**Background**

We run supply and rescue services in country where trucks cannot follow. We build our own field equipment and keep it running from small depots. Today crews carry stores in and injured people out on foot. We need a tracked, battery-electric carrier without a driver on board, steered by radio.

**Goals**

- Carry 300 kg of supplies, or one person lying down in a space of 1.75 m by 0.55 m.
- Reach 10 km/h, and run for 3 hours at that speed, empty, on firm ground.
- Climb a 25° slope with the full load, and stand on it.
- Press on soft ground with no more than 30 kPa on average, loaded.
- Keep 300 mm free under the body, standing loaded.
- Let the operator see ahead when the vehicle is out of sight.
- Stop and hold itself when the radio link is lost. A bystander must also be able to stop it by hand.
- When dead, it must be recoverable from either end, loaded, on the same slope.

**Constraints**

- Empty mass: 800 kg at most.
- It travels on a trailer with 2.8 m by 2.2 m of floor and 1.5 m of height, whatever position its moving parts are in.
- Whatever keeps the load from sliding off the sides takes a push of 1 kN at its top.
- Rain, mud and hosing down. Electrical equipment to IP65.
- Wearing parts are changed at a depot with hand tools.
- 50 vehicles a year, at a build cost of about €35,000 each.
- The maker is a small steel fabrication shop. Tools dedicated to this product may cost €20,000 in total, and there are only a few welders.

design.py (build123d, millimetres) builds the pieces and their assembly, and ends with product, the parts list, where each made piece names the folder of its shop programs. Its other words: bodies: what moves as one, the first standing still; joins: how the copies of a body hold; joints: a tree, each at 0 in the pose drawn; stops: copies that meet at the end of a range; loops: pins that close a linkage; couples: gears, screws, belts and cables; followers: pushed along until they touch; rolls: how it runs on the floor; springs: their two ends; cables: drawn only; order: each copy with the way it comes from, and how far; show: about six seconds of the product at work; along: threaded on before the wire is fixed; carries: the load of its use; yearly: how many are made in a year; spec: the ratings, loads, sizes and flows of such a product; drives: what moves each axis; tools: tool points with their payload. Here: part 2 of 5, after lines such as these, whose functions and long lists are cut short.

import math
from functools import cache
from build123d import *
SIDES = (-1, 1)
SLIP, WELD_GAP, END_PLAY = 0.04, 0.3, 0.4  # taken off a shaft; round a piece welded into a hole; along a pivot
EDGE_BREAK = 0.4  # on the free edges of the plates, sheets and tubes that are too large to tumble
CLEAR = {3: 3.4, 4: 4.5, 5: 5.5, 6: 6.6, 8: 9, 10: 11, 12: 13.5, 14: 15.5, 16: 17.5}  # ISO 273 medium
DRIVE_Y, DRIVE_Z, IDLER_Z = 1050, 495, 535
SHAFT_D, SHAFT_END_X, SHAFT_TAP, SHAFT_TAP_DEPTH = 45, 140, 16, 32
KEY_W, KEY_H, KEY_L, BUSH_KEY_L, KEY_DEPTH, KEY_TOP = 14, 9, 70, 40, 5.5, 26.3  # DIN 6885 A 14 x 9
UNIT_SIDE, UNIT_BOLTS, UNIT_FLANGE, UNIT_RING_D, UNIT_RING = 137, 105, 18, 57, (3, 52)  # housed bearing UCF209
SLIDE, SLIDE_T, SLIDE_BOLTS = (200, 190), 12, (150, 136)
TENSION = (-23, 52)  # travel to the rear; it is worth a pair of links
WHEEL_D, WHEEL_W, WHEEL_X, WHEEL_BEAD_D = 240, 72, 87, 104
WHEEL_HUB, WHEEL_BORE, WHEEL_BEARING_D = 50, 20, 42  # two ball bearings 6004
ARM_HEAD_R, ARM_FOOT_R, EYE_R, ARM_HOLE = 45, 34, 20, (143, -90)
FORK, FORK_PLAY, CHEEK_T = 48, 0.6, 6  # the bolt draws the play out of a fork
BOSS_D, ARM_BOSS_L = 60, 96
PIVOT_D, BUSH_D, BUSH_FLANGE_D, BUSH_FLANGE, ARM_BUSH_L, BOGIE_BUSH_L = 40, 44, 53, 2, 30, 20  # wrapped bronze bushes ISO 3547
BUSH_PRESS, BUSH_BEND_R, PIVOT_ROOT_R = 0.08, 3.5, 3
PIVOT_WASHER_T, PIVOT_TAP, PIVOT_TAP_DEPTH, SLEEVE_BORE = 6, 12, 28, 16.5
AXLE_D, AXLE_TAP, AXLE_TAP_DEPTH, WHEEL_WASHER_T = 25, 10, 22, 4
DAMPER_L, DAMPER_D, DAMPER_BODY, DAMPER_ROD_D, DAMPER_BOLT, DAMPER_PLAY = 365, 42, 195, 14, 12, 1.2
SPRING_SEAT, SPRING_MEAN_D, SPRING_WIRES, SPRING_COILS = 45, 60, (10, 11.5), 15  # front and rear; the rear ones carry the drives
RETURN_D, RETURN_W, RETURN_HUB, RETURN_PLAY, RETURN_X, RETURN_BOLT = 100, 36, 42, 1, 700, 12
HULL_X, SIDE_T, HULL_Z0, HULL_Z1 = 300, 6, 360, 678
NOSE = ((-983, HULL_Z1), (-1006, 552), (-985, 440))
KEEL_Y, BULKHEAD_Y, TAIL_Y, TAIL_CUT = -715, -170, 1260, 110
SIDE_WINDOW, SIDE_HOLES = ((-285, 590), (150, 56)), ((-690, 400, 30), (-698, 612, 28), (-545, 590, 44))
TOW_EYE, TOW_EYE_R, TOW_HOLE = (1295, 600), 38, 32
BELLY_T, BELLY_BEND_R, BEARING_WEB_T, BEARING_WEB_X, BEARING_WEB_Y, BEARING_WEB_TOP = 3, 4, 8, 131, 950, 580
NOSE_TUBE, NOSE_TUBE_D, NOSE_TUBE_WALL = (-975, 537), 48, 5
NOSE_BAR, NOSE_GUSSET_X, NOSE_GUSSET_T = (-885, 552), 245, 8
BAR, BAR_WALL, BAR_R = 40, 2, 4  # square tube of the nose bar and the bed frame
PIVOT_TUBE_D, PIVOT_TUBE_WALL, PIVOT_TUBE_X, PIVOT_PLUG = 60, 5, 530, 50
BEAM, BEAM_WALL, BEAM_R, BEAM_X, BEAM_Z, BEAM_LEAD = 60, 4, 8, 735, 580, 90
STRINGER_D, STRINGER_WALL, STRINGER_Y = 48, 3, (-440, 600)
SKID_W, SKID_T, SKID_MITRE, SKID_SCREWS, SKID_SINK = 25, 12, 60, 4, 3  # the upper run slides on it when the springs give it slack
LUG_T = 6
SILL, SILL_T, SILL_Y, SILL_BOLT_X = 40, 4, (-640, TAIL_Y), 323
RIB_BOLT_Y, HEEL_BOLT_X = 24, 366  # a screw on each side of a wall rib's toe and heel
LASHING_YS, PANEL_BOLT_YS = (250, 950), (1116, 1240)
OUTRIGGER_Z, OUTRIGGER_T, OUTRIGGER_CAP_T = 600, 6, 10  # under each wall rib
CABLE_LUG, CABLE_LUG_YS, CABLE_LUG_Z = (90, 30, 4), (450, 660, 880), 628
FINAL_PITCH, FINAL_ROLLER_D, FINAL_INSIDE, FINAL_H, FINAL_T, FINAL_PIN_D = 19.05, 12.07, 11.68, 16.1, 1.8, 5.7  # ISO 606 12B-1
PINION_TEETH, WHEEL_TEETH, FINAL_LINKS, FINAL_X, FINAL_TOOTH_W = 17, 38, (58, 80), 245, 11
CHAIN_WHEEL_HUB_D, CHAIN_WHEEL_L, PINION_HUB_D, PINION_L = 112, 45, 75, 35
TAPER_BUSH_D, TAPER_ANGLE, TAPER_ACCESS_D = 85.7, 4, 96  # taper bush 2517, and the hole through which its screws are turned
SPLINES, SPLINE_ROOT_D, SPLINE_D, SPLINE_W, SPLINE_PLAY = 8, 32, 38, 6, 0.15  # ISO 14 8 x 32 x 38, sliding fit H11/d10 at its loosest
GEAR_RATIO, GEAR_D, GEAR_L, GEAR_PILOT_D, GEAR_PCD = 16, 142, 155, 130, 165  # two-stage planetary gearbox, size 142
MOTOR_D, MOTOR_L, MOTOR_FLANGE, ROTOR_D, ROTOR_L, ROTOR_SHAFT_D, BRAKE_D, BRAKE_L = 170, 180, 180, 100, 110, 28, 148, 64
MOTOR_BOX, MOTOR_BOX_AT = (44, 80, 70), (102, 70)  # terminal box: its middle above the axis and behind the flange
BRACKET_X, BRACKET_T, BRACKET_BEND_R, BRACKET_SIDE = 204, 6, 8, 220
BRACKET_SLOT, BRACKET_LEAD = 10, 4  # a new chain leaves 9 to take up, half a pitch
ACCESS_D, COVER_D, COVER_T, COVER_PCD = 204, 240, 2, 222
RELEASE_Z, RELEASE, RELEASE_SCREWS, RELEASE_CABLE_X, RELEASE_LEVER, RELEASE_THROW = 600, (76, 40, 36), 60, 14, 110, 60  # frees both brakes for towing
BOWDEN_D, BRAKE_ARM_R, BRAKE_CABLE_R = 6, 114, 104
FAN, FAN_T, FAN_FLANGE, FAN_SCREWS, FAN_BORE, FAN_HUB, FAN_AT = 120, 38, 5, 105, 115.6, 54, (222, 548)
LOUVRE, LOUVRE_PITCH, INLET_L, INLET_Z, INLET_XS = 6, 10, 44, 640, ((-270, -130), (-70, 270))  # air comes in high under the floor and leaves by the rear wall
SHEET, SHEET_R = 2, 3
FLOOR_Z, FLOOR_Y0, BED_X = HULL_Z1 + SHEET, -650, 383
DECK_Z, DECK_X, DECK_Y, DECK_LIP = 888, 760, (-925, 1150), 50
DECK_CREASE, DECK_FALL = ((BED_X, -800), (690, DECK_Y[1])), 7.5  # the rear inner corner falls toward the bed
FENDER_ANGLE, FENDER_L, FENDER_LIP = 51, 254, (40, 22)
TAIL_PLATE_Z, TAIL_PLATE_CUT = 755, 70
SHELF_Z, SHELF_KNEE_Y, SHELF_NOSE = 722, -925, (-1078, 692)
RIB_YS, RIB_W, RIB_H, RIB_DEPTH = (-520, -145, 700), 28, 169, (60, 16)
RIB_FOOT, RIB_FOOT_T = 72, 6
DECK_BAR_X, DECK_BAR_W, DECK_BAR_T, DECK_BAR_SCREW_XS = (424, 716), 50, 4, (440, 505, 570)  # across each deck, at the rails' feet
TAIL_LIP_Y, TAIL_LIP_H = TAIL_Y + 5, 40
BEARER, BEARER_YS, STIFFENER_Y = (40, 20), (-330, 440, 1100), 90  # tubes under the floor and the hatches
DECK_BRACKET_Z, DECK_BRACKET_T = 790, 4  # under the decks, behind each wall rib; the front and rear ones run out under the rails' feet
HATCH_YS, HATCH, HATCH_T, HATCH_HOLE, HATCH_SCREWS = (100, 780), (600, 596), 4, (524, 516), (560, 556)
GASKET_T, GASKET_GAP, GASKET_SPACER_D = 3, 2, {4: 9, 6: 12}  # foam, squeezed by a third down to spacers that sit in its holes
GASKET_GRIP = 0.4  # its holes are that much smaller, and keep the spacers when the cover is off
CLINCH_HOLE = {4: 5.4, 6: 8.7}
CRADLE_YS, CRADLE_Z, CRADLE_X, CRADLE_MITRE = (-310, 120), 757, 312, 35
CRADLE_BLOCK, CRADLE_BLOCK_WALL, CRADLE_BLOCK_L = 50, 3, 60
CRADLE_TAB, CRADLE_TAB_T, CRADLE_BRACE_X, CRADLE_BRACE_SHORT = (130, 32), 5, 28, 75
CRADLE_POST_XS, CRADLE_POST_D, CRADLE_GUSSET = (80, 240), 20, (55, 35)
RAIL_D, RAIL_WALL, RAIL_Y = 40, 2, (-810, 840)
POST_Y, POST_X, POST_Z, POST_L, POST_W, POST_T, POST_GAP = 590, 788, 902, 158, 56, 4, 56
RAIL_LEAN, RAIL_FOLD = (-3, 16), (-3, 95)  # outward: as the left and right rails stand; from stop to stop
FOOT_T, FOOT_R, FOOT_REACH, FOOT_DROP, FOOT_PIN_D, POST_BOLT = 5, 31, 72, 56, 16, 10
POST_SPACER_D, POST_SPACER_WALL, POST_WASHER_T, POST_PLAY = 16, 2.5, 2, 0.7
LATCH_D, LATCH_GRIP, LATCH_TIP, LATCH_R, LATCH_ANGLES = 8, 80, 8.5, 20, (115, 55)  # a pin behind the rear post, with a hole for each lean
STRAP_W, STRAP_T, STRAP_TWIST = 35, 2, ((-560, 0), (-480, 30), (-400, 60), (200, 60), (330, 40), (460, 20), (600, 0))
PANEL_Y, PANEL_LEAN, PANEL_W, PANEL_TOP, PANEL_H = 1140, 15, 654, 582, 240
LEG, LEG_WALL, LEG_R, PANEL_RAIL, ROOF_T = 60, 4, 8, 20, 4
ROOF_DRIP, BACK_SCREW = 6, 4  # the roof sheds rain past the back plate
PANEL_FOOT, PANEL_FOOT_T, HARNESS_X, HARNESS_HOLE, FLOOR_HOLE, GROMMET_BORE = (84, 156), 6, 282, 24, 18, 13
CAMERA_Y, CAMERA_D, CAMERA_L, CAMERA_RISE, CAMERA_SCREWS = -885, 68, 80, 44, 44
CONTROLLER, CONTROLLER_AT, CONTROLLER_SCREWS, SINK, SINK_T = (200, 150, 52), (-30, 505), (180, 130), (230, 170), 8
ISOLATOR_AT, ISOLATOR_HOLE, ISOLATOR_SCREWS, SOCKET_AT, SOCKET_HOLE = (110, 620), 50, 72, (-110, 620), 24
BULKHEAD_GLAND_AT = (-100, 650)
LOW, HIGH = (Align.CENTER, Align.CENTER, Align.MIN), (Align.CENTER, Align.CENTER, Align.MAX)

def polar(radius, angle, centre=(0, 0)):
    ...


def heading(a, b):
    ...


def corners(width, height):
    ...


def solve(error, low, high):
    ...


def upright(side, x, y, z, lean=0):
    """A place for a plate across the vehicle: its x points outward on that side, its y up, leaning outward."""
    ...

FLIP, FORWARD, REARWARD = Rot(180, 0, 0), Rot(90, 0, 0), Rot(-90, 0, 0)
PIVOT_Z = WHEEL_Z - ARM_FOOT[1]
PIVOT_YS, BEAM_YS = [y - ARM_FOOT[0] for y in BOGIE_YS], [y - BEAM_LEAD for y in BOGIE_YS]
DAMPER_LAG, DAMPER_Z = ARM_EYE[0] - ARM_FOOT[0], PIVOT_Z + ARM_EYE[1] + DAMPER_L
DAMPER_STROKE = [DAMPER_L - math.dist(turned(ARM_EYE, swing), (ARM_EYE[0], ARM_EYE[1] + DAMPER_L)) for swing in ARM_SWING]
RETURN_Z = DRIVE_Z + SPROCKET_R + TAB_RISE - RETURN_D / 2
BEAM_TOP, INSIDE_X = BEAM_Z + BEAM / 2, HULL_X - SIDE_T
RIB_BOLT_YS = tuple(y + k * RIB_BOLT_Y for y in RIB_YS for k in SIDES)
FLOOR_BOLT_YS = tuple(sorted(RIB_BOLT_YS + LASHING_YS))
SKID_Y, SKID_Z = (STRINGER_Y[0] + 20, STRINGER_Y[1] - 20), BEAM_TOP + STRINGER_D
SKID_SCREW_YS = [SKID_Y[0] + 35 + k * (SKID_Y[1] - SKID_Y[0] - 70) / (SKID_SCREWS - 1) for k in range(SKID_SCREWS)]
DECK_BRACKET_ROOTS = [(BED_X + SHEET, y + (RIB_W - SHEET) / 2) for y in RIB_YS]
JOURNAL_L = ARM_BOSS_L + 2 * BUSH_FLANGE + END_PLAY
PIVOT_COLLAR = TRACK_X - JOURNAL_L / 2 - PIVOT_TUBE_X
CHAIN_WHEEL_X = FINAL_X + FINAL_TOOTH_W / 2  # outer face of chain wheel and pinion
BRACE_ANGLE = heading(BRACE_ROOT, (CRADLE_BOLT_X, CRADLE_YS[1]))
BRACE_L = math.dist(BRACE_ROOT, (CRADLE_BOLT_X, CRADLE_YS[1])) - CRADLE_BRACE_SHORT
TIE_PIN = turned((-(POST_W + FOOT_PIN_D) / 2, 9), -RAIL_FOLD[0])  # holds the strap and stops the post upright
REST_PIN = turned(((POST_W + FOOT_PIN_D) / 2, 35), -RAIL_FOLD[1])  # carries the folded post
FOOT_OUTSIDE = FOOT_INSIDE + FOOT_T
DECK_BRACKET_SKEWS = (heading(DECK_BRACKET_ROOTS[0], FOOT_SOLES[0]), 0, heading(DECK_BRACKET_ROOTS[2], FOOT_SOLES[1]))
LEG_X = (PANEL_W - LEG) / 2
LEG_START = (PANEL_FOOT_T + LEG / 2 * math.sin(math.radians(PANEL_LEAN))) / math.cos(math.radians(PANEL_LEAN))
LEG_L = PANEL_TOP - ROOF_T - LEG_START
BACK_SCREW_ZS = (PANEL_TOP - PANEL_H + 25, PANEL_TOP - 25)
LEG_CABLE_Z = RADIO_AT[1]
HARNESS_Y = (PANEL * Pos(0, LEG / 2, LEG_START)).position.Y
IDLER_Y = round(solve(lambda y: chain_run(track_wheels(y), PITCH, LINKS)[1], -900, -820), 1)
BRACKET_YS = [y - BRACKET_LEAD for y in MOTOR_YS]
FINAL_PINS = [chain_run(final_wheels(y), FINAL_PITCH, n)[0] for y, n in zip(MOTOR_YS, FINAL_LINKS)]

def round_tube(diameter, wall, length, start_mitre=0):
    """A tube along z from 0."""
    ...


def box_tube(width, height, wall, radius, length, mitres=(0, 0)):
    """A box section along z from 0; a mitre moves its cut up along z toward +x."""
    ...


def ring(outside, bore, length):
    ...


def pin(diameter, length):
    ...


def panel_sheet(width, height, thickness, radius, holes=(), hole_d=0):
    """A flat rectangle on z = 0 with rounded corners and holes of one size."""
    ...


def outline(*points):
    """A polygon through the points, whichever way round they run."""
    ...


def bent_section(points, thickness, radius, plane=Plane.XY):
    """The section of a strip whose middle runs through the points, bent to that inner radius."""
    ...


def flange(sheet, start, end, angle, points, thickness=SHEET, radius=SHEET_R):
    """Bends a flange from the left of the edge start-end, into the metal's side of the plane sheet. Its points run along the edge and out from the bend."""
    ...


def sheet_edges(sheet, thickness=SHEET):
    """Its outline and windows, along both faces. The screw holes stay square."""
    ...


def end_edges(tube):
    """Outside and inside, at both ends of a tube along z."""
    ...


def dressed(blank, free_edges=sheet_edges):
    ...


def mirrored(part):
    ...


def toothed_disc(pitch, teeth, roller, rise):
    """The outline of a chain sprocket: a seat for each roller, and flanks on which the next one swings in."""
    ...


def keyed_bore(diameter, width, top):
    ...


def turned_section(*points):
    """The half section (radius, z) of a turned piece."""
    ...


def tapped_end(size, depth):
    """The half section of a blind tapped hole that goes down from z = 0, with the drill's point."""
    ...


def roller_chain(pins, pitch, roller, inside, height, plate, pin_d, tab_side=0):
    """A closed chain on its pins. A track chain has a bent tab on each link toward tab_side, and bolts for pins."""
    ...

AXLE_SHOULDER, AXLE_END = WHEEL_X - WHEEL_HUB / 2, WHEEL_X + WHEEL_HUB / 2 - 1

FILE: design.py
def axle_outside():
    r = (WHEEL_BORE - SLIP) / 2
    return [(r - 0.5, AXLE_END), (r, AXLE_END - 0.5), (r, AXLE_SHOULDER), (AXLE_D / 2, AXLE_SHOULDER), (AXLE_D / 2, 0)]


def make_wheel_axle():
    with BuildPart() as axle:
        revolve(turned_section(*((r, z + AXLE_END) for r, z in tapped_end(AXLE_TAP, AXLE_TAP_DEPTH)), *axle_outside(), (0, 0)), Axis.Z)
        mirror(about=Plane.XY)
    return axle.part


def pivot_pin_outside():
    """From the journal's end to the plug's; the tube's end lies on z = 0."""
    r, plug, end = (PIVOT_D - 2 * SLIP) / 2, (PIVOT_TUBE_D - WELD_GAP) / 2 - PIVOT_TUBE_WALL, PIVOT_COLLAR + JOURNAL_L
    return [(r - 1, end), (r, end - 1), (r, PIVOT_COLLAR), (PIVOT_TUBE_D / 2, PIVOT_COLLAR), (PIVOT_TUBE_D / 2, 0),
            (plug, 0), (plug, 1 - PIVOT_PLUG), (plug - 1, -PIVOT_PLUG)]


def make_pivot_pin():
    with BuildPart() as pivot:
        revolve(turned_section(*((r, z + PIVOT_COLLAR + JOURNAL_L) for r, z in tapped_end(PIVOT_TAP, PIVOT_TAP_DEPTH)), *pivot_pin_outside(), (0, -PIVOT_PLUG)), Axis.Z)
        circles = pivot.edges().filter_by(GeomType.CIRCLE)
        fillet(circles.filter_by_position(Axis.Z, PIVOT_COLLAR - 0.1, PIVOT_COLLAR + 0.1).sort_by(SortBy.RADIUS)[0], PIVOT_ROOT_R)
    return pivot.part


def make_pivot_washer():
    return ring(BOSS_D, CLEAR[PIVOT_TAP], PIVOT_WASHER_T)


def make_wheel_tyre():
    bead, tread, half = WHEEL_BEAD_D / 2, WHEEL_D / 2, WHEEL_W / 2
    with BuildPart() as tyre:
        with BuildSketch(Plane.XZ) as section:
            outline((bead, 8 - half), (bead + 8, 8 - half), (bead + 22, -half), (tread, -half), (tread, half), (bead + 22, half), (bead + 8, half - 8), (bead, half - 8))
            fillet(section.vertices().group_by(Axis.X)[-1], 15)
            with Locations(*((tread, 13 * k - 19.5) for k in range(4))):
                Rectangle(7, 3, mode=Mode.SUBTRACT)  # ribbed tread
        revolve(axis=Axis.Z)
    return tyre.part


def make_wheel_rim():
    bead, seat, half, hub = WHEEL_BEAD_D / 2, WHEEL_BEARING_D / 2 + 0.05, WHEEL_W / 2 - 8, WHEEL_HUB / 2 - 1
    face = [(seat, hub), (seat + 3, hub), (seat + 3, 6), (bead - 10, 6), (bead - 3, half - 6), (bead - 3, half + 2.5),
            (bead + 6, half + 2.5), (bead + 6, half), (bead, half)]
    with BuildPart() as rim:
        revolve(turned_section(*face, *((r, -z) for r, z in face[::-1])), Axis.Z)
    return rim.part


def wheel_bearings(bore, outside, length):
    with BuildPart() as bearings:
        Cylinder(bore / 2 + 3, length)
        with Locations(*((0, 0, k * (length / 2 - 7)) for k in SIDES)):
            Cylinder(outside / 2, 12)
        Hole(bore / 2)
    return bearings.part


def make_return_roller():
    with BuildPart() as roller:
        Cylinder(RETURN_D / 2, RETURN_W)
        fillet(roller.edges().filter_by(GeomType.CIRCLE), 5)
        Hole(16.05)
    return roller.part


def damper_eye():
    with BuildPart() as eye:
        Cylinder(17, 26, rotation=(0, 90, 0))
        Cylinder(11, FORK - DAMPER_PLAY, rotation=(0, 90, 0))
        Cylinder(DAMPER_BOLT / 2 + 0.1, FORK, rotation=(0, 90, 0), mode=Mode.SUBTRACT)
    return eye.part


SEAT_R, PISTON_R, GLAND_L = (SPRING_MEAN_D + max(SPRING_WIRES)) / 2 + 1, 16, 10


def make_damper_body():
    """It hangs from its eye at the origin."""
    rod, tube = DAMPER_ROD_D / 2 + 0.05, DAMPER_D / 2
    with BuildPart() as body:
        revolve(turned_section((0, -12), (11, -12), (11, -24), (tube, -30), (tube, 7 - SPRING_SEAT), (SEAT_R, 7 - SPRING_SEAT),
                               (SEAT_R, -SPRING_SEAT), (tube, -SPRING_SEAT), (tube, -DAMPER_BODY),
                               (rod, -DAMPER_BODY), (rod, GLAND_L - DAMPER_BODY), (PISTON_R + 0.05, GLAND_L - DAMPER_BODY),
                               (PISTON_R + 0.05, -SPRING_SEAT), (0, -SPRING_SEAT)), Axis.Z)
        add(damper_eye())
    return body.part


def make_damper_rod():
    """With its piston, a third of the way up from the gland, its rubber bump stop and the lower spring seat."""
    rod, seat = DAMPER_ROD_D / 2, SPRING_SEAT - DAMPER_L
    piston, bump = GLAND_L - DAMPER_BODY - DAMPER_STROKE[0], -DAMPER_BODY - DAMPER_STROKE[1]
    with BuildPart() as part:
        revolve(turned_section((0, piston + 14), (PISTON_R, piston + 14), (PISTON_R, piston), (rod, piston),
                               (rod, bump), (14, bump), (20, seat), (SEAT_R, seat), (SEAT_R, seat - 6),
                               (11, seat - 16), (11, 12 - DAMPER_L), (0, 12 - DAMPER_L)), Axis.Z)
        with Locations((0, 0, -DAMPER_L)):
            add(damper_eye())
    return part.part


def make_damper_spring(wire):
    height = DAMPER_L - 2 * SPRING_SEAT - wire
    lead = height / SPRING_COILS
    with BuildPart() as spring:
        with BuildLine():
            path = Helix(lead, height, SPRING_MEAN_D / 2, center=(0, 0, wire / 2))
        with BuildSketch(Plane(path @ 0, z_dir=path % 0)):
            Circle(wire / 2)
        sweep(is_frenet=True)
    return spring.part


# Frame


SLIDE_SLOTS = [(IDLER_Y + sum(TENSION) / 2 + u, IDLER_Z + v) for u, v in corners(*SLIDE_BOLTS)]


def side_plate_blank(motor_y):
    with BuildPart() as plate:
        with BuildSketch():
            with BuildLine():
                ThreePointArc(*NOSE)
                Polyline(NOSE[2], (KEEL_Y, HULL_Z0), (TAIL_Y - TAIL_CUT, HULL_Z0), (TAIL_Y, HULL_Z0 + TAIL_CUT), (TAIL_Y, HULL_Z1), NOSE[0])
            make_face()
            with Locations((TOW_EYE[0] - TOW_EYE_R, TOW_EYE[1])):
                SlotCenterToCenter(2 * TOW_EYE_R, 2 * TOW_EYE_R)
            with Locations(SIDE_WINDOW[0]):
                RectangleRounded(*SIDE_WINDOW[1], 12, mode=Mode.SUBTRACT)
            with Locations(*((y, BEAM_Z) for y in BEAM_YS)):
                RectangleRounded(BEAM + WELD_GAP, BEAM + WELD_GAP, BEAM_R, mode=Mode.SUBTRACT)
            with Locations(*SLIDE_SLOTS):
                SlotCenterToCenter(TENSION[1] - TENSION[0] - (CLEAR[12] - 12), CLEAR[12], mode=Mode.SUBTRACT)
            holes = [*SIDE_HOLES, (*TOW_EYE, TOW_HOLE), (DRIVE_Y, DRIVE_Z, TAPER_ACCESS_D), (motor_y, DRIVE_Z, ACCESS_D)]
            holes += [(y, PIVOT_Z, PIVOT_TUBE_D + WELD_GAP) for y in PIVOT_YS]
            holes += [(DRIVE_Y + u, DRIVE_Z + v, CLEAR[14]) for u, v in corners(UNIT_BOLTS, UNIT_BOLTS)]
            holes += [(*at, 6) for at in side_plate_taps(motor_y)]
            for y, z, diameter in holes:
                with Locations((y, z)):
                    Circle(diameter / 2, mode=Mode.SUBTRACT)
        extrude(amount=SIDE_T / 2, both=True)
    return plate.part


COVER_SCREWS = [polar(COVER_PCD / 2, 45 + 90 * k) for k in range(4)]


def side_plate_taps(motor_y):
    return [(motor_y + u, DRIVE_Z + v) for u, v in COVER_SCREWS] + [(CONTROLLER_AT[0] + u, CONTROLLER_AT[1] + v) for u, v in corners(*CONTROLLER_SCREWS)]


def side_plate_edges(plate):
    """Its outline, the large access hole, the slots, and the openings that nothing fills."""
    openings = [SIDE_WINDOW[0], TOW_EYE, *SLIDE_SLOTS, *(hole[:2] for hole in SIDE_HOLES)]
    wires = []
    for face in plate.faces().sort_by(SortBy.AREA)[-2:]:
        holes = face.inner_wires()
        wires += [face.outer_wire(), holes.sort_by(SortBy.LENGTH)[-1], *(holes.sort_by_distance((*centre, 0))[0] for centre in openings)]
    return [edge for wire in wires for edge in wire.edges()]


def make_left_side_plate():
    return dressed(side_plate_blank(BRACKET_YS[0]), side_plate_edges)


def make_right_side_plate():
    return dressed(side_plate_blank(BRACKET_YS[1]), side_plate_edges)


def belly_line(depth):
    """Bulkhead, bottom, slope and rear wall, at that depth under their outer faces."""
    cut = TAIL_CUT - depth * (2 - math.sqrt(2))
    rear, bottom = TAIL_Y - depth, HULL_Z0 + depth
    return [(BULKHEAD_Y + depth, HULL_Z1), (BULKHEAD_Y + depth, bottom), (rear - cut, bottom), (rear, bottom + cut), (rear, HULL_Z1)]


ISOLATOR_BOLTS = [(ISOLATOR_AT[0] + k * ISOLATOR_SCREWS / 2, ISOLATOR_AT[1]) for k in SIDES]
RELEASE_BOLTS = [(k * RELEASE_SCREWS / 2, RELEASE_Z) for k in SIDES]
RELEASE_HOLES = [(k * RELEASE_CABLE_X, RELEASE_Z) for k in (-1, 0, 1)]
FAN_BOLTS = [(side * FAN_AT[0] + u, FAN_AT[1] + v) for side in SIDES for u, v in corners(FAN_SCREWS, FAN_SCREWS)]


def belly_blank():
    with BuildPart() as belly:
        extrude(bent_section(belly_line(BELLY_T / 2), BELLY_T, BELLY_BEND_R, Plane.YZ), amount=INSIDE_X, both=True)
        for y, at, diameter in ((TAIL_Y, ISOLATOR_AT, ISOLATOR_HOLE), (TAIL_Y, SOCKET_AT, SOCKET_HOLE + 0.3),
                                *((TAIL_Y, at, CLEAR[5]) for at in ISOLATOR_BOLTS + RELEASE_BOLTS), *((TAIL_Y, at, BOWDEN_D + 1) for at in RELEASE_HOLES),
                                *((TAIL_Y, at, CLEAR[4]) for at in FAN_BOLTS), (BULKHEAD_Y, BULKHEAD_GLAND_AT, 12)):
            with Locations(Location((at[0], y, at[1]), (90, 0, 0))):
                Cylinder(diameter / 2, 4 * BELLY_T, mode=Mode.SUBTRACT)
        with BuildSketch(Plane.XZ.offset(-TAIL_Y)):  # a grille behind each fan
            for rise in range(-5 * LOUVRE_PITCH, 6 * LOUVRE_PITCH, LOUVRE_PITCH):
                with Locations(*((side * FAN_AT[0], FAN_AT[1] + rise) for side in SIDES)):
                    SlotOverall(round(2 * math.sqrt((FAN_BORE / 2) ** 2 - rise ** 2)) - LOUVRE, LOUVRE)
        with BuildSketch(Plane.XZ.offset(-BULKHEAD_Y - BELLY_T)):
            with Locations(*((x, INLET_Z) for first, last in INLET_XS for x in range(first, last + 1, LOUVRE_PITCH))):
                SlotOverall(INLET_L, LOUVRE, rotation=90)
        extrude(amount=BELLY_T, mode=Mode.SUBTRACT)
        with Locations(*((side * INSIDE_X / 2, BEARING_WEB_Y - 30, HULL_Z0) for side in SIDES)):
            Cylinder(4, 4 * BELLY_T, mode=Mode.SUBTRACT)  # drains
    return belly.part


def belly_edges(belly):
    """Its sides are welded and its ends lie under the floor: a hand meets only the outside of the grilles."""
    walls = belly.faces().filter_by(Plane.XZ).sort_by(Axis.Y)
    return [edge for wall in (walls[0], walls[-1]) for wire in wall.inner_wires() for edge in wire.edges() if not edge.is_closed]


def make_belly():
    return dressed(belly_blank(), belly_edges)


def make_bearing_web():
    _, _, low, high, _ = belly_line(BELLY_T)
    with BuildPart() as web:
        with BuildSketch() as side:
            outline((BEARING_WEB_Y, low[1]), low, high, (high[0], BEARING_WEB_TOP), (BEARING_WEB_Y, BEARING_WEB_TOP))
            fillet(side.vertices(), 3 * BELLY_BEND_R)
            with Locations(*((DRIVE_Y + u, DRIVE_Z + v) for u, v in corners(UNIT_BOLTS, UNIT_BOLTS))):
                Circle(CLEAR[14] / 2, mode=Mode.SUBTRACT)
            with Locations((DRIVE_Y, DRIVE_Z)):
                Circle(SHAFT_D / 2 + 8.5, mode=Mode.SUBTRACT)
        extrude(amount=BEARING_WEB_T / 2, both=True)
    return web.part


def make_nose_tube():
    return round_tube(NOSE_TUBE_D, NOSE_TUBE_WALL, 2 * INSIDE_X)


def make_nose_bar():
    return box_tube(BAR, BAR, BAR_WALL, BAR_R, 2 * INSIDE_X)


def make_nose_gusset():
    (y0, z0), (y1, z1) = NOSE_TUBE, NOSE_BAR
    with BuildPart() as gusset:
        with BuildSketch():
            outline((y0 - 10, z0), (y1 - BAR / 2, z0), (y1 - BAR / 2, z1 + BAR / 2), (y1 + BAR / 2, z1 + BAR / 2), (y1 + BAR / 2, z1 + BAR + 8), (y0 - 10, z0 + 30))
            with Locations(NOSE_TUBE):
                Circle(NOSE_TUBE_D / 2 + 0.1, mode=Mode.SUBTRACT)
        extrude(amount=NOSE_GUSSET_T / 2, both=True)
    return gusset.part


def make_pivot_tube():
    return round_tube(PIVOT_TUBE_D, PIVOT_TUBE_WALL, 2 * PIVOT_TUBE_X)


def cross_beam_blank():
    return box_tube(BEAM, BEAM, BEAM_WALL, BEAM_R, 2 * BEAM_X)


def make_cross_beam():
    return dressed(cross_beam_blank(), end_edges)


def stringer_blank():
    return round_tube(STRINGER_D, STRINGER_WALL, STRINGER_Y[1] - STRINGER_Y[0])


def make_stringer():
    """Along z from its front end; -y is up."""
    with BuildPart() as stringer:
        add(dressed(stringer_blank(), end_edges))
        with Locations(*(Pos(0, 0, y - STRINGER_Y[0]) * FORWARD for y in SKID_SCREW_YS)):
            Cylinder(2.5, STRINGER_D, align=LOW, mode=Mode.SUBTRACT)
    return stringer.part


SKID_SINK_D = 2 * (1.12 * 5 + SKID_SINK)


def make_skid():
    """Along z, with a ramp at each end; +x is up."""
    half, ramp = SKID_T / 2, SKID_T / 2 * math.tan(math.radians(SKID_MITRE))
    with BuildPart() as skid:
        with BuildSketch(Plane.XZ):
            outline((-half, SKID_Y[0] - ramp), (half, SKID_Y[0] + ramp), (half, SKID_Y[1] - ramp), (-half, SKID_Y[1] + ramp))
        extrude(amount=SKID_W / 2, both=True)
        with Locations(*(Location((half, 0, y), (0, 90, 0)) for y in SKID_SCREW_YS)):
            CounterSinkHole(CLEAR[5] / 2, SKID_SINK_D / 2, counter_sink_angle=90)
    return skid.part


def make_damper_lug():
    """From the cross beam's rear face to the damper's eye, at the origin."""
    root, top = BEAM / 2 - BEAM_LEAD - DAMPER_LAG, BEAM_TOP + STRINGER_D / 2 - DAMPER_Z + 4
    with BuildPart() as lug:
        with BuildSketch() as side:
            outline((root, -EYE_R - 2), (EYE_R, -EYE_R), (EYE_R, top), (root, top))
            fillet(side.vertices().group_by(Axis.X)[-1], EYE_R - 2)
            Circle((DAMPER_BOLT + 0.3) / 2, mode=Mode.SUBTRACT)
        extrude(amount=LUG_T / 2, both=True)
    return lug.part


def make_roller_lug():
    foot, half = BEAM_TOP - RETURN_Z, BEAM / 2 - BEAM_R
    with BuildPart() as lug:
        with BuildSketch() as side:
            outline((-half, foot), (half, foot), (half, EYE_R), (-half, EYE_R))
            fillet(side.vertices().group_by(Axis.Y)[-1], EYE_R)
            Circle((RETURN_BOLT + 0.3) / 2, mode=Mode.SUBTRACT)
        extrude(amount=LUG_T / 2, both=True)
    return lug.part


def sill_holes(side):
    """Each hole's place on the upper face, and its way into the metal."""
    return [((*(SILL_BOLT_X - HULL_X, 0)[::side], y), (*(0, 1)[::side], 0)) for y in FLOOR_BOLT_YS + PANEL_BOLT_YS]


def sill(side):
    """An angle along z, with its corner on the axis."""
    with BuildPart() as angle:
        with BuildSketch(Plane.XY.offset(SILL_Y[0])):
            outline((0, 0), (SILL, 0), (SILL, SILL_T), (SILL_T, SILL_T), (SILL_T, SILL), (0, SILL))
        extrude(amount=SILL_Y[1] - SILL_Y[0])
        with Locations(*(Plane(point, z_dir=way) for point, way in sill_holes(side))):
            Hole(CLEAR[8] / 2)
    return angle.part


def make_left_sill():
    return sill(-1)


def make_right_sill():
    return sill(1)


def make_outrigger():
    """It reaches from the side plate, round the sill, to under the bed wall. The sill's corner is at the origin."""
    reach, foot, cap = BED_X + SHEET - HULL_X, OUTRIGGER_Z - HULL_Z1, -OUTRIGGER_CAP_T
    with BuildPart() as outrigger:
        with BuildSketch():
            outline((0, foot), (15, foot), (reach, 2 * cap), (reach, cap), (SILL, cap), (SILL, -SILL_T), (SILL_T, -SILL_T), (SILL_T, -SILL), (0, -SILL))
        extrude(amount=OUTRIGGER_T / 2, both=True)
    return outrigger.part


def make_outrigger_cap():
    """It takes the screws of a rib's heel, which lie on x = 0. It is welded from below, so that the floor lies flat on it."""
    inner, outer = HULL_X + SILL - HEEL_BOLT_X, BED_X + SHEET - HEEL_BOLT_X
    with BuildPart() as cap:
        with BuildSketch() as face:
            with Locations(((inner + outer) / 2, 0)):
                Rectangle(outer - inner, RIB_FOOT)
            fillet(face.vertices().group_by(Axis.X)[-1], 8)
            with GridLocations(0, 2 * RIB_BOLT_Y, 1, 2):
                Circle(4, mode=Mode.SUBTRACT)
        extrude(amount=-OUTRIGGER_CAP_T)
    return cap.part


def make_cable_lug():
    """The cables lie on it, clear of the final chain, and are tied down through its holes."""
    length, width, thickness = CABLE_LUG
    with BuildPart() as lug:
        with BuildSketch() as face:
            Rectangle(length, width, align=(Align.MAX, Align.CENTER))
            fillet(face.vertices().group_by(Axis.X)[0], 10)
            with Locations((-length / 2, 0)):
                with GridLocations(length / 3, 0, 3, 1):
                    Circle(4, mode=Mode.SUBTRACT)
        extrude(amount=thickness)
    return lug.part


# Drives

GEAR_BOLTS = [polar(GEAR_PCD / 2, 90 * k) for k in range(4)]  # between and beside the runs of the chain, where a socket reaches them


def make_motor_bracket():
    """A channel whose legs are welded to the side plate. The gearbox lies on z = 0, rests on its pilot and is levered along x to tension its chain."""
    half, middle = (BRACKET_SIDE + BRACKET_T) / 2, BRACKET_T / 2
    legs = INSIDE_X - BRACKET_X
    with BuildPart() as bracket:
        extrude(bent_section([(-half, legs), (-half, middle), (half, middle), (half, legs)], BRACKET_T, BRACKET_BEND_R, Plane.YZ), amount=BRACKET_SIDE / 2, both=True)
        with BuildSketch():
            SlotCenterToCenter(BRACKET_SLOT, GEAR_PILOT_D + WELD_GAP)
            SlotCenterToCenter(GEAR_PCD + BRACKET_SLOT, CLEAR[12])
            with Locations(*GEAR_BOLTS[1::2]):
                SlotCenterToCenter(BRACKET_SLOT, CLEAR[12])
        extrude(amount=BRACKET_T, mode=Mode.SUBTRACT)
    return bracket.part


def make_access_cover():
    with BuildPart() as cover:
        Cylinder(COVER_D / 2, COVER_T, align=LOW)
        with Locations(*COVER_SCREWS):
            Hole(CLEAR[6] / 2)
    return cover.part


# The geared motor: its z points out along the output from the gearbox's face, its x up
PINION_SEAT, CARRIER_D, CARRIER_END = CHAIN_WHEEL_X - PINION_L - BRACKET_X, 100, -100
ROTOR_Z, MOTOR_END = -GEAR_L - 35, -GEAR_L - MOTOR_L
BRAKE_ARM_ZS = (MOTOR_END - 6, MOTOR_END - BRAKE_L + 12)


def make_gearbox_housing():
    with BuildPart() as housing:
        Cylinder(GEAR_D / 2, GEAR_L, align=HIGH)
        Cylinder(GEAR_PILOT_D / 2, 5, align=LOW)
        for z, side, turn in ((0, GEAR_D, 45), (22 - GEAR_L, MOTOR_FLANGE, 0)):
            with BuildSketch(Plane.XY.offset(z)):
                RectangleRounded(side, side, 10, rotation=turn)
            extrude(amount=-22)
        with Locations(*GEAR_BOLTS):
            Cylinder(6, 22, align=HIGH, mode=Mode.SUBTRACT)
        revolve(turned_section((0, 5), (22.55, 5), (22.55, -30), (CARRIER_D / 2 + 1, -30), (CARRIER_D / 2 + 1, CARRIER_END - 1),
                               (15, CARRIER_END - 1), (15, -GEAR_L), (0, -GEAR_L)), Axis.Z, mode=Mode.SUBTRACT)
    return housing.part


def splined(play=0):
    with BuildSketch() as section:
        Circle(SPLINE_ROOT_D / 2 + play)
        with PolarLocations(0, SPLINES):
            Rectangle(SPLINE_D / 2 + play, SPLINE_W + play, align=(Align.MIN, Align.CENTER))
    return section.sketch


def make_gearbox_output():
    """The planet carrier with its splined shaft."""
    with BuildPart() as output:
        revolve(turned_section((0, PINION_SEAT), (22.5, PINION_SEAT), (22.5, -30.2), (CARRIER_D / 2, -30.2), (CARRIER_D / 2, CARRIER_END),
                               (ROTOR_SHAFT_D / 2 + 0.5, CARRIER_END), (ROTOR_SHAFT_D / 2 + 0.5, -59), (0, -59)), Axis.Z)
        extrude(Plane.XY.offset(PINION_SEAT) * splined(), amount=PINION_L - 0.5)
        with Locations((0, 0, PINION_SEAT + PINION_L)):
            Hole(PIVOT_TAP / 2, 25)
    return output.part


def make_motor_stator():
    with BuildPart() as stator:
        with BuildSketch(Plane.XY.offset(-GEAR_L)):
            RectangleRounded(MOTOR_FLANGE, MOTOR_FLANGE, 10)
        extrude(amount=-16)
        with BuildSketch(Plane.XY.offset(-GEAR_L)):
            Circle(MOTOR_D / 2 - 9)
            with PolarLocations(MOTOR_D / 2 - 6, 24):
                Rectangle(12, 5)  # cooling fins
        extrude(amount=-MOTOR_L)
        with Locations((MOTOR_BOX_AT[0], 0, -GEAR_L - MOTOR_BOX_AT[1])):
            Box(*MOTOR_BOX)
        with Locations((0, 0, ROTOR_Z + 1)):
            Cylinder(ROTOR_D / 2 + 0.8, ROTOR_L + 2, align=HIGH, mode=Mode.SUBTRACT)
        Hole(ROTOR_SHAFT_D / 2 + 0.05, GEAR_L + MOTOR_L)
    return stator.part


def make_motor_rotor():
    with BuildPart() as rotor:
        with Locations((0, 0, -60)):
            Cylinder(ROTOR_SHAFT_D / 2, -MOTOR_END - 20, align=HIGH)
        with Locations((0, 0, ROTOR_Z)):
            Cylinder(ROTOR_D / 2, ROTOR_L, align=HIGH)
        with Locations((0, 0, MOTOR_END - 10)):
            Cylinder(60, 10, align=HIGH)  # brake disc
    return rotor.part


def make_motor_brake():
    with BuildPart() as brake:
        with Locations((0, 0, MOTOR_END)):
            Cylinder(BRAKE_D / 2, BRAKE_L, align=HIGH)
            Cylinder(ROTOR_SHAFT_D / 2 + 1, 45, align=HIGH, mode=Mode.SUBTRACT)
        with Locations((0, 0, MOTOR_END - 9.7)):
            Cylinder(62, 10.6, align=HIGH, mode=Mode.SUBTRACT)
        for z in BRAKE_ARM_ZS:  # the seat of a Bowden cable, and the release arm that it pulls
            with Locations((BRAKE_D / 2 - 5, 0, z)):
                Box(BRAKE_ARM_R - BRAKE_D / 2 + 5, 16, 8, align=(Align.MIN, Align.CENTER, Align.CENTER))
    return brake.part


def final_sprocket(teeth, hub_d, length, bore):
    """Its toothed face lies on z = 0."""
    with BuildPart() as sprocket:
        extrude(toothed_disc(FINAL_PITCH, teeth, FINAL_ROLLER_D, 4.5), amount=FINAL_TOOTH_W, dir=(0, 0, -1))
        Cylinder(hub_d / 2, length, align=HIGH)
        extrude(bore, amount=-length, mode=Mode.SUBTRACT)
    return sprocket.part


def make_pinion():
    return final_sprocket(PINION_TEETH, PINION_HUB_D, PINION_L, splined(SPLINE_PLAY))


TAPER_RS = TAPER_BUSH_D / 2 - CHAIN_WHEEL_L * math.tan(math.radians(TAPER_ANGLE)), TAPER_BUSH_D / 2


def make_chain_wheel():
    with BuildPart() as wheel:
        add(final_sprocket(WHEEL_TEETH, CHAIN_WHEEL_HUB_D, CHAIN_WHEEL_L, keyed_bore(SHAFT_D, KEY_W, KEY_TOP)))
        Cone(*TAPER_RS, CHAIN_WHEEL_L, align=HIGH, mode=Mode.SUBTRACT)
    return wheel.part


def make_taper_bush():
    """Drawn shut on the shaft; of its two screws only the sockets show."""
    with BuildPart() as bush:
        Cone(*TAPER_RS, CHAIN_WHEEL_L, align=HIGH)
        extrude(keyed_bore(SHAFT_D - SLIP, KEY_W, KEY_TOP), amount=-CHAIN_WHEEL_L, mode=Mode.SUBTRACT)
        Box(TAPER_BUSH_D, 2, CHAIN_WHEEL_L, align=(Align.MAX, Align.CENTER, Align.MAX), mode=Mode.SUBTRACT)
        with BuildSketch():
            with GridLocations(0, TAPER_BUSH_D - 12, 1, 2):
                RegularPolygon(3, 6, major_radius=False)
        extrude(amount=-6, mode=Mode.SUBTRACT)
    return bush.part


def make_final_chain(k):
    return roller_chain(FINAL_PINS[k], FINAL_PITCH, FINAL_ROLLER_D, FINAL_INSIDE, FINAL_H, FINAL_T, FINAL_PIN_D)


RELEASE_PIVOT, RELEASE_SLOT = RELEASE[2] - 14, 12


def make_release_housing():
    """It stands on the wall, z = 0, and its lever hangs toward +y."""
    with BuildPart() as housing:
        add(unit_case(RELEASE, 6, [(x, 0) for x, _ in RELEASE_BOLTS], 5))
        with Locations((0, 0, 8)):
            Box(RELEASE_SLOT, RELEASE[1], RELEASE[2], align=LOW, mode=Mode.SUBTRACT)
        with Locations(Location((0, 0, RELEASE_PIVOT), (0, 90, 0))):
            Cylinder(4, RELEASE_SLOT)
    return housing.part


def make_release_lever():
    with BuildPart() as lever:
        with BuildSketch(Plane.YZ):
            with Locations((0, RELEASE_PIVOT)):
                Circle(12)
                with Locations((RELEASE_LEVER / 2, 0)):
                    SlotCenterToCenter(RELEASE_LEVER, 16)
                Circle(4.1, mode=Mode.SUBTRACT)
                with Locations((RELEASE_LEVER, 0)):
                    Circle(4, mode=Mode.SUBTRACT)  # for the hook of a line
        extrude(amount=RELEASE_SLOT / 2 - 0.3, both=True)
    return lever.part

def make_fan_frame():
    """It blows toward -z."""
    with BuildPart() as frame:
        with BuildSketch(Plane.XY, Plane.XY.offset(FAN_T - FAN_FLANGE)):
            RectangleRounded(FAN, FAN, 6)
            with Locations(*corners(FAN_SCREWS, FAN_SCREWS)):
                Circle(2.15, mode=Mode.SUBTRACT)
        extrude(amount=FAN_FLANGE)
        Cylinder(FAN / 2 - 0.2, FAN_T, align=LOW)
        Hole(FAN_BORE / 2)
        with BuildSketch():
            Circle(FAN_HUB / 2)
            Rectangle(FAN_BORE + 1, 4.5)
            Rectangle(4.5, FAN_BORE + 1)
        extrude(amount=FAN_FLANGE)
        Cylinder(4, FAN_T - 8, align=LOW)
    return frame.part


def make_fan_rotor():
    """Its blades are flat."""
    low, high = FAN_FLANGE + 0.4, FAN_T - 0.5
    with BuildPart() as rotor:
        with Locations((0, 0, low)):
            Cylinder(FAN_HUB / 2, high - low, align=LOW)
            Cylinder(4.05, FAN_T - 7 - low, align=LOW, mode=Mode.SUBTRACT)
        with Locations((0, 0, (low + high) / 2)):
            with PolarLocations(FAN_HUB / 2 + 9, 5):
                Box(36, 40, 1.5, rotation=(45, 0, 0))
    return rotor.part


# Body

BEND = SHEET + SHEET_R
FENDER_SETBACK = BEND * math.tan(math.radians(FENDER_ANGLE / 2))
CREASE = Location((*DECK_CREASE[0], DECK_Z), (0, 0, heading(*DECK_CREASE)))  # x along the crease, y toward the bed


def deck_underside(x, y):
    inward = (CREASE.inverse() * Pos(x, y, DECK_Z)).position.Y
    return DECK_Z - SHEET / math.cos(math.radians(DECK_FALL)) - max(inward, 0) * math.tan(math.radians(DECK_FALL))


def on_deck(side, x, y):
    """A place on a deck's upper face."""
    inward = max((CREASE.inverse() * Pos(x, y, DECK_Z)).position.Y, 0)
    normal = Plane(CREASE * Rot(-DECK_FALL * (inward > 0), 0, 0)).z_dir
    return Plane((side * x, y, DECK_Z - inward * math.tan(math.radians(DECK_FALL))), z_dir=(side * normal.X, normal.Y, normal.Z)).location


def deck_bar_screws(side, *ys):
    return [on_deck(side, x, y) for y in ys for x in DECK_BAR_SCREW_XS]


def deck_blank():
    front, outer, lip = DECK_Y[0] + FENDER_SETBACK, DECK_X - BEND, DECK_LIP - BEND
    length, slope, width = DECK_Y[1] - front, FENDER_L - FENDER_SETBACK, outer - BED_X
    mitre, middle = math.tan(math.radians(FENDER_ANGLE / 2)), -SHEET / 2
    with BuildPart() as deck:
        extrude(bent_section([(-DECK_X, middle), (0, middle), polar(DECK_X, -DECK_FALL, (0, middle))], SHEET, SHEET_R, Plane(CREASE * Plane.YZ.location)),
                amount=length + 100, both=True)
        with BuildSketch():
            outline((BED_X, front), (outer, front), (outer, DECK_Y[1]), (BED_X, DECK_Y[1]))
        extrude(amount=2 * DECK_Z, mode=Mode.INTERSECT)
        top = Plane.XY.offset(DECK_Z)
        flange(top, (outer, DECK_Y[1]), (outer, front), 90, [(length - lip * mitre - 1, lip), (0, lip)])
        fender = flange(top, (outer, front), (BED_X, front), FENDER_ANGLE, [(width, slope), (0, slope)])
        high, low = (depth - BEND for depth in FENDER_LIP)
        flange(fender, (0, 0), (0, slope), 90, [(slope, low), (high * mitre + 1, high)])
        with Locations(*deck_bar_screws(1, -POST_Y, POST_Y)):
            Cylinder(CLEAR[8] / 2, 4 * SHEET, mode=Mode.SUBTRACT)
    return deck.part


def at_mitre(edge):
    return math.dist(edge @ 0.5, (math.copysign(DECK_X, edge.center().X), DECK_Y[0], DECK_Z)) < DECK_LIP


def deck_edges(deck):
    return [edge for edge in sheet_edges(deck) if not at_mitre(edge)]


def mitre_edges(deck):
    """Where its two lips meet, the grinder reaches only the outside."""
    return [edge for edge in sheet_edges(deck) if at_mitre(edge) and abs(edge.center().X) > DECK_X - EDGE_BREAK]


def make_right_deck():
    blank = deck_blank()
    with BuildPart() as deck:
        add(dressed(blank, deck_edges))
        for edge in mitre_edges(blank):
            with BuildSketch(Plane(edge @ 0, x_dir=(1, 0, 0), z_dir=edge % 0)):
                RegularPolygon(EDGE_BREAK, 4)
            extrude(amount=edge.length, mode=Mode.SUBTRACT)
    return deck.part


def make_left_deck():
    return mirrored(make_right_deck())


def make_front_deck_bar():
    middle = sum(DECK_BAR_X) / 2
    return panel_sheet(DECK_BAR_X[1] - DECK_BAR_X[0], DECK_BAR_W, DECK_BAR_T, 4, [(x - middle, 0) for x in DECK_BAR_SCREW_XS], CLEAR[8])


def make_right_deck_bar():
    """It is bent over the deck's crease."""
    (x0, y0), (x1, y1), top = *DECK_CREASE, Plane.XY.offset(DECK_Z + DECK_BAR_T)
    skew, setback = (x1 - x0) / (y1 - y0), (BEND - SHEET / 2) * math.tan(math.radians(DECK_FALL / 2))
    start, end = ((x0 + (y - y0) * skew + setback, y) for y in (POST_Y - DECK_BAR_W / 2, POST_Y + DECK_BAR_W / 2))
    far = [polar(x - DECK_BAR_X[0], 90 + math.degrees(math.atan(skew)), (along, 0)) for x, along in ((end[0], math.dist(start, end)), (start[0], 0))]
    with BuildPart() as bar:
        with BuildSketch(top):
            outline(start, (DECK_BAR_X[1], start[1]), (DECK_BAR_X[1], end[1]), end)
        extrude(amount=-DECK_BAR_T)
        flange(top, start, end, DECK_FALL, far, DECK_BAR_T, BEND)
        with Locations(*deck_bar_screws(1, POST_Y)):
            Cylinder(CLEAR[8] / 2, 4 * DECK_BAR_T, mode=Mode.SUBTRACT)
    return bar.part


def make_left_deck_bar():
    return mirrored(make_right_deck_bar())


def bed_wall_blank():
    knee = (DECK_Y[0] + SHEET * math.tan(math.radians(FENDER_ANGLE / 2)), DECK_Z - SHEET)
    toe = polar(FENDER_L - 1, 180 + FENDER_ANGLE, knee)
    with BuildPart() as wall:
        with BuildSketch() as side:
            outline(knee, toe, (toe[0], HULL_Z1), (DECK_Y[1], HULL_Z1), (DECK_Y[1], deck_underside(BED_X, DECK_Y[1])),
                    (DECK_CREASE[0][1], deck_underside(*DECK_CREASE[0])))
            fillet(side.vertices().sort_by_distance((*knee, 0))[0], BEND)
        extrude(amount=SHEET / 2, both=True)
    return wall.part


def bed_wall_edges(wall):
    """Its foot and both ends. The rest is welded under the deck."""
    return [edge for edge in sheet_edges(wall) if min((edge @ end).Y for end in (0, 1)) < HULL_Z1 + 1]


def make_bed_wall():
    return dressed(bed_wall_blank(), bed_wall_edges)


def tail_plate_blank():
    inner, outer, y = BED_X + SHEET, DECK_X - SHEET, DECK_Y[1] - BEND
    with BuildPart() as plate:
        with BuildSketch() as face:
            outline((inner, TAIL_PLATE_Z), (outer - TAIL_PLATE_CUT, TAIL_PLATE_Z), (outer, DECK_Z - DECK_LIP), (outer, DECK_Z - SHEET - 0.1),
                    (DECK_CREASE[1][0], DECK_Z - SHEET - 0.1), (inner, deck_underside(inner, y + SHEET)))
            fillet(face.vertices().sort_by_distance((DECK_X, DECK_Z, 0))[0], BEND)
        extrude(amount=SHEET / 2, both=True)
    return plate.part


def tail_plate_edges(plate):
    """Its lower edges. The rest is welded to deck and wall."""
    return [edge for edge in sheet_edges(plate) if max((edge @ end).Y for end in (0, 1)) < DECK_Z - DECK_LIP + 1]


def make_tail_plate():
    return dressed(tail_plate_blank(), tail_plate_edges)


def deck_bracket(n):
    """It carries the deck and its rail over to a wall rib. Its x runs out from the wall."""
    root, skew, top = DECK_BRACKET_ROOTS[n], DECK_BRACKET_SKEWS[n], DECK_Z - SHEET - 0.1
    inner = DECK_BRACKET_T / 2 * math.tan(math.radians(abs(skew)))  # its ends are cut square
    outer = (DECK_X - SHEET - root[0]) / math.cos(math.radians(skew)) - inner
    faces = [polar(k * DECK_BRACKET_T / 2, skew + 90, root) for k in SIDES]
    crease = solve(lambda x: (CREASE.inverse() * Pos(*polar(x, skew, faces[1]))).position.Y, inner, outer)
    with BuildPart() as bracket:
        with BuildSketch() as face:
            outline((inner, DECK_BRACKET_Z), (outer, DECK_Z - DECK_LIP + BEND), (outer, top), (crease, top),
                    (inner, min(deck_underside(*polar(inner, skew, start)) for start in faces)))
            fillet(face.vertices().sort_by_distance((outer, DECK_Z, 0))[0], BEND)
        extrude(amount=DECK_BRACKET_T / 2, both=True)
    return bracket.part


def deck_bracket_places(n):
    x, y = DECK_BRACKET_ROOTS[n]
    return [Location((side * x, y, 0), (0, 0, side * DECK_BRACKET_SKEWS[n])) * upright(side, 0, 0, 0) for side in SIDES]


def make_front_deck_bracket():
    return deck_bracket(0)


def make_middle_deck_bracket():
    return deck_bracket(1)


def make_rear_deck_bracket():
    return deck_bracket(2)


HATCH_SCREW_PLACES = [(round(i * HATCH_SCREWS[0] / 6), round(j * HATCH_SCREWS[1] / 6)) for i in (-3, -1, 1, 3) for j in (-3, -1, 1, 3) if 3 in (abs(i), abs(j))]


def floor_blank():
    """Its tail is bent up as a lip."""
    middle = SHEET / 2
    with BuildPart() as floor:
        extrude(bent_section([(FLOOR_Y0, middle), (TAIL_LIP_Y, middle), (TAIL_LIP_Y, SHEET + TAIL_LIP_H)], SHEET, SHEET_R, Plane.YZ), amount=BED_X, both=True)
        with BuildSketch():
            with Locations(*((0, y) for y in HATCH_YS)):
                RectangleRounded(*HATCH_HOLE, 20)
                with Locations(*HATCH_SCREW_PLACES):
                    Circle(CLINCH_HOLE[6] / 2)
            for x, ys in ((SILL_BOLT_X, FLOOR_BOLT_YS + PANEL_BOLT_YS), (HEEL_BOLT_X, RIB_BOLT_YS)):
                with Locations(*((side * x, y) for side in SIDES for y in ys)):
                    Circle(CLEAR[8] / 2 + 0.5)
            with Locations((HARNESS_X, HARNESS_Y)):
                Circle(FLOOR_HOLE / 2)
        extrude(amount=SHEET, mode=Mode.SUBTRACT)
    return floor.part


def make_floor():
    return dressed(floor_blank())


BEARER_L, STIFFENER_L = 2 * INSIDE_X - 6, HATCH_HOLE[0] - 10


def make_floor_bearer():
    return box_tube(*BEARER, BAR_WALL, BAR_R, BEARER_L)


def make_hatch_stiffener():
    return box_tube(*BEARER, BAR_WALL, BAR_R, STIFFENER_L)


def hatch_blank():
    return panel_sheet(*HATCH, HATCH_T, 20, HATCH_SCREW_PLACES, CLEAR[6] + 0.4)


def hatch_edges(hatch):
    return sheet_edges(hatch, HATCH_T)


def make_hatch():
    return dressed(hatch_blank(), hatch_edges)


def make_hatch_gasket():
    with BuildPart() as gasket:
        add(panel_sheet(*HATCH, GASKET_T, 20, HATCH_SCREW_PLACES, GASKET_SPACER_D[6] - GASKET_GRIP))
        with BuildSketch():
            RectangleRounded(*HATCH_HOLE, 20)
        extrude(amount=GASKET_T, mode=Mode.SUBTRACT)
    return gasket.part


CAMERA_HOLES = [(k * CAMERA_SCREWS / 2, 0) for k in SIDES]


def shelf_blank():
    rear, top = FLOOR_Y0 + 10, SHELF_Z - SHEET / 2
    with BuildPart() as shelf:
        extrude(bent_section([SHELF_NOSE, (SHELF_KNEE_Y, top), (rear, top), (rear, FLOOR_Z)], SHEET, SHEET_R, Plane.YZ), amount=BED_X, both=True)
        with Locations((0, CAMERA_Y, SHELF_Z)):
            Hole(5)
            with Locations(*CAMERA_HOLES):
                Hole(CLEAR[4] / 2)
    return shelf.part


def make_shelf():
    return dressed(shelf_blank())


def make_wall_rib():
    """A tapered channel that stands on z = 0 against a wall at x = 0."""
    foot, head = RIB_DEPTH
    lean = math.degrees(math.atan((foot - head) / RIB_H))
    face = Plane(Location((-foot, 0, 0), (0, lean - 90, 0)) * Pos(BEND * math.tan(math.radians(lean)), 0))
    length, half = RIB_H - BEND, RIB_W / 2 - BEND
    base, top = (face.to_local_coords(Vector(0, 0, z)) for z in (0, RIB_H - BEND))
    with BuildPart() as rib:
        with BuildSketch(face):
            Rectangle(length, 2 * half, align=(Align.MIN, Align.CENTER))
        extrude(amount=-SHEET)
        points = [(top.X, -top.Z - BEND), (base.X, -base.Z - BEND)]
        flange(face, (0, half), (length, half), 90, points)
        flange(face, (length, -half), (0, -half), 90, [(length - u, v) for u, v in points[::-1]])
    return rib.part


def make_rib_foot():
    """It lies against the wall at x = 0."""
    with BuildPart() as foot:
        with BuildSketch() as face:
            Rectangle(RIB_FOOT, RIB_FOOT, align=(Align.MAX, Align.CENTER))
            fillet(face.vertices().group_by(Axis.X)[0], 10)
            with Locations(*((x - BED_X, k * RIB_BOLT_Y) for x in (SILL_BOLT_X, HEEL_BOLT_X) for k in SIDES)):
                Circle(CLEAR[8] / 2 + 0.5, mode=Mode.SUBTRACT)
        extrude(amount=RIB_FOOT_T)
    return foot.part


def make_cradle_block():
    with BuildPart() as block:
        add(box_tube(CRADLE_BLOCK, CRADLE_BLOCK, CRADLE_BLOCK_WALL, 2 * CRADLE_BLOCK_WALL, CRADLE_BLOCK_L))
        with Locations(Location((0, CRADLE_BLOCK / 2, CRADLE_BLOCK_L / 2), (90, 0, 0))):
            Cylinder(CLEAR[8] / 2, 4 * CRADLE_BLOCK_WALL, mode=Mode.SUBTRACT)
    return block.part


def make_cradle_bar():
    return box_tube(BAR, BAR, BAR_WALL, BAR_R, 2 * CRADLE_X, (-CRADLE_MITRE, CRADLE_MITRE))


def make_cradle_brace():
    return box_tube(BAR, BAR, BAR_WALL, BAR_R, BRACE_L, (90 - BRACE_ANGLE, 0))


def make_cradle_tab():
    length, width = CRADLE_TAB
    with BuildPart() as tab:
        with BuildSketch():
            with Locations(((width - length) / 2, 0)):
                SlotOverall(length, width)
            Circle(CLEAR[8] / 2 + 1, mode=Mode.SUBTRACT)
        extrude(amount=CRADLE_TAB_T)
    return tab.part


def make_cradle_post():
    return round_tube(CRADLE_POST_D, 2, CRADLE_Z - BAR / 2 - FLOOR_Z)


def make_cradle_gusset():
    width, height = CRADLE_GUSSET
    with BuildPart() as gusset:
        with BuildSketch():
            outline((0, 0), (-width, 0), (-width, -8), (-8, -height), (0, -height))
        extrude(amount=SHEET / 2, both=True)
    return gusset.part


# Rails and straps


def rail_blank():
    return round_tube(RAIL_D, RAIL_WALL, RAIL_Y[1] - RAIL_Y[0])


def make_rail():
    return dressed(rail_blank(), end_edges)


def make_post_plate():
    with BuildPart() as plate:
        with BuildSketch():
            with Locations((0, POST_L / 2)):
                SlotCenterToCenter(POST_L, POST_W, rotation=90)
            Circle(POST_BOLT / 2 + 0.15, mode=Mode.SUBTRACT)
            with Locations(*(polar(LATCH_R, angle + lean) for angle, lean in zip(LATCH_ANGLES, RAIL_LEAN))):
                Circle(LATCH_D / 2 + 0.15, mode=Mode.SUBTRACT)
            with Locations((0, POST_L)):
                Circle((RAIL_D + WELD_GAP) / 2, mode=Mode.SUBTRACT)
        extrude(amount=POST_T / 2, both=True)
    return plate.part


def make_post_spacer():
    return round_tube(POST_SPACER_D, POST_SPACER_WALL, POST_GAP)


def make_foot_plate():
    """It wraps the deck's edge; the post's bolt is at the origin."""
    lip, deck = DECK_X - POST_X, DECK_Z - POST_Z
    with BuildPart() as plate:
        with BuildSketch():
            outline((lip, deck), (-FOOT_REACH, deck), (-FOOT_REACH, deck + 10), (TIE_PIN[0] - 9, TIE_PIN[1] + 12),
                    polar(FOOT_R, 125), polar(FOOT_R, 10), polar(14, 15, REST_PIN),
                    polar(14, -100, REST_PIN), (4, -38), (lip + 12, -FOOT_DROP), (lip, -FOOT_DROP))
            Circle(FOOT_R)
            with Locations(REST_PIN):
                Circle(14)
            with Locations(*(polar(LATCH_R, angle) for angle in LATCH_ANGLES)):
                Circle(LATCH_D / 2 + 0.15, mode=Mode.SUBTRACT)
            with Locations(TIE_PIN, REST_PIN):
                Circle((FOOT_PIN_D + WELD_GAP) / 2, mode=Mode.SUBTRACT)
            Circle(POST_BOLT / 2 + 0.15, mode=Mode.SUBTRACT)
        extrude(amount=FOOT_T / 2, both=True)
    return plate.part


def make_foot_pin():
    return pin(FOOT_PIN_D, 2 * FOOT_OUTSIDE)


def make_latch_pin():
    """Its shoulder lies on z = 0. The sprung ball behind the far plate is left out."""
    with BuildPart() as latch:
        Cylinder(LATCH_D / 2, LATCH_GRIP + LATCH_TIP, align=HIGH)
        chamfer(latch.edges().sort_by(Axis.Z)[0], 1.2)
        Cylinder(6, 2.5, align=LOW)
        Box(4, LATCH_D - 1, 11.5, align=LOW)
        with Locations(Location((0, 0, 8.6), (0, 90, 0))):
            Hole(1.4)
    return latch.part


def make_latch_ring():
    with BuildPart() as pull:
        with Locations(Location((0, 0, 20.2), (90, 0, 0))):
            Torus(11.6, 0.9)
    return pull.part


STRAP_X, STRAP_Z = POST_X + TIE_PIN[0], POST_Z + TIE_PIN[1]


def make_strap_webbing():
    eye = FOOT_PIN_D / 2 + STRAP_T
    with BuildPart() as strap:
        for x, twist in ((1 - STRAP_X + FOOT_PIN_D / 2, 0), *STRAP_TWIST, (STRAP_X - FOOT_PIN_D / 2 - 1, 0)):
            with BuildSketch(Plane.YZ.offset(x)):
                Rectangle(STRAP_W, STRAP_T, rotation=twist)
        loft(ruled=True)
        with Locations(*(Location((side * STRAP_X, 0, 0), (90, 0, 0)) for side in SIDES)):
            Cylinder(eye, STRAP_W + 0.4)
            Cylinder(FOOT_PIN_D / 2, STRAP_W + 1, mode=Mode.SUBTRACT)
    return strap.part


def make_strap_ratchet():
    with BuildPart() as ratchet:
        with BuildSketch(Plane.XZ.offset(STRAP_W / 2 + 1), Plane.XZ.offset(-STRAP_W / 2 - 4)):
            outline((-55, -4), (55, -4), (55, 6), (10, 12), (-50, 24), (-55, 18))
            with Locations((14, 10)):
                Circle(14)
        extrude(amount=3)
        with Locations((0, 0, -STRAP_T / 2)):
            Box(110, STRAP_W + 4, 3, align=HIGH)
        for at, radius in (((14, 0, 10), 9), ((-46, 0, 16), 6)):  # spool and handle
            with Locations(Location(at, (90, 0, 0))):
                Cylinder(radius, STRAP_W + 4)
    return ratchet.part


def make_strap_hook():
    with BuildPart() as hook:
        with BuildSketch(Plane.XY.offset(STRAP_T / 2)):
            with GridLocations(46, 0, 2, 1):
                SlotOverall(54, STRAP_W + 2)
            with GridLocations(48, 0, 2, 1):
                SlotOverall(40, STRAP_W - 10, mode=Mode.SUBTRACT)
        extrude(amount=6)
    return hook.part


# Rear panel


def leg(cable_hole):
    """Along z from its foot; +x is its rear face."""
    with BuildPart() as tube:
        add(box_tube(LEG, LEG, LEG_WALL, LEG_R, LEG_L, (PANEL_LEAN, 0)))
        with Locations(*(Location((LEG / 2, 0, z - LEG_START), (0, 90, 0)) for z in BACK_SCREW_ZS)):
            Cylinder(BACK_SCREW / 2, 4 * LEG_WALL, mode=Mode.SUBTRACT)
        if cable_hole:
            with Locations(Location((0, LEG / 2, LEG_CABLE_Z - LEG_START), (90, 0, 0))):
                Cylinder(HARNESS_HOLE / 2, 4 * LEG_WALL, mode=Mode.SUBTRACT)
    return tube.part


def make_left_leg():
    return leg(False)


def make_right_leg():
    return leg(True)


PANEL_FOOT_Y = sum(PANEL_BOLT_YS) / 2


def make_panel_foot():
    with BuildPart() as foot:
        add(panel_sheet(*PANEL_FOOT, PANEL_FOOT_T, 8, [(SILL_BOLT_X - LEG_X, y - PANEL_FOOT_Y) for y in PANEL_BOLT_YS], CLEAR[8]))
        with Locations((HARNESS_X - LEG_X, HARNESS_Y - PANEL_FOOT_Y)):
            Hole(HARNESS_HOLE / 2)
    return foot.part


def make_panel_rail():
    return box_tube(LEG, PANEL_RAIL, BAR_WALL, BAR_R, PANEL_W - 2 * LEG)
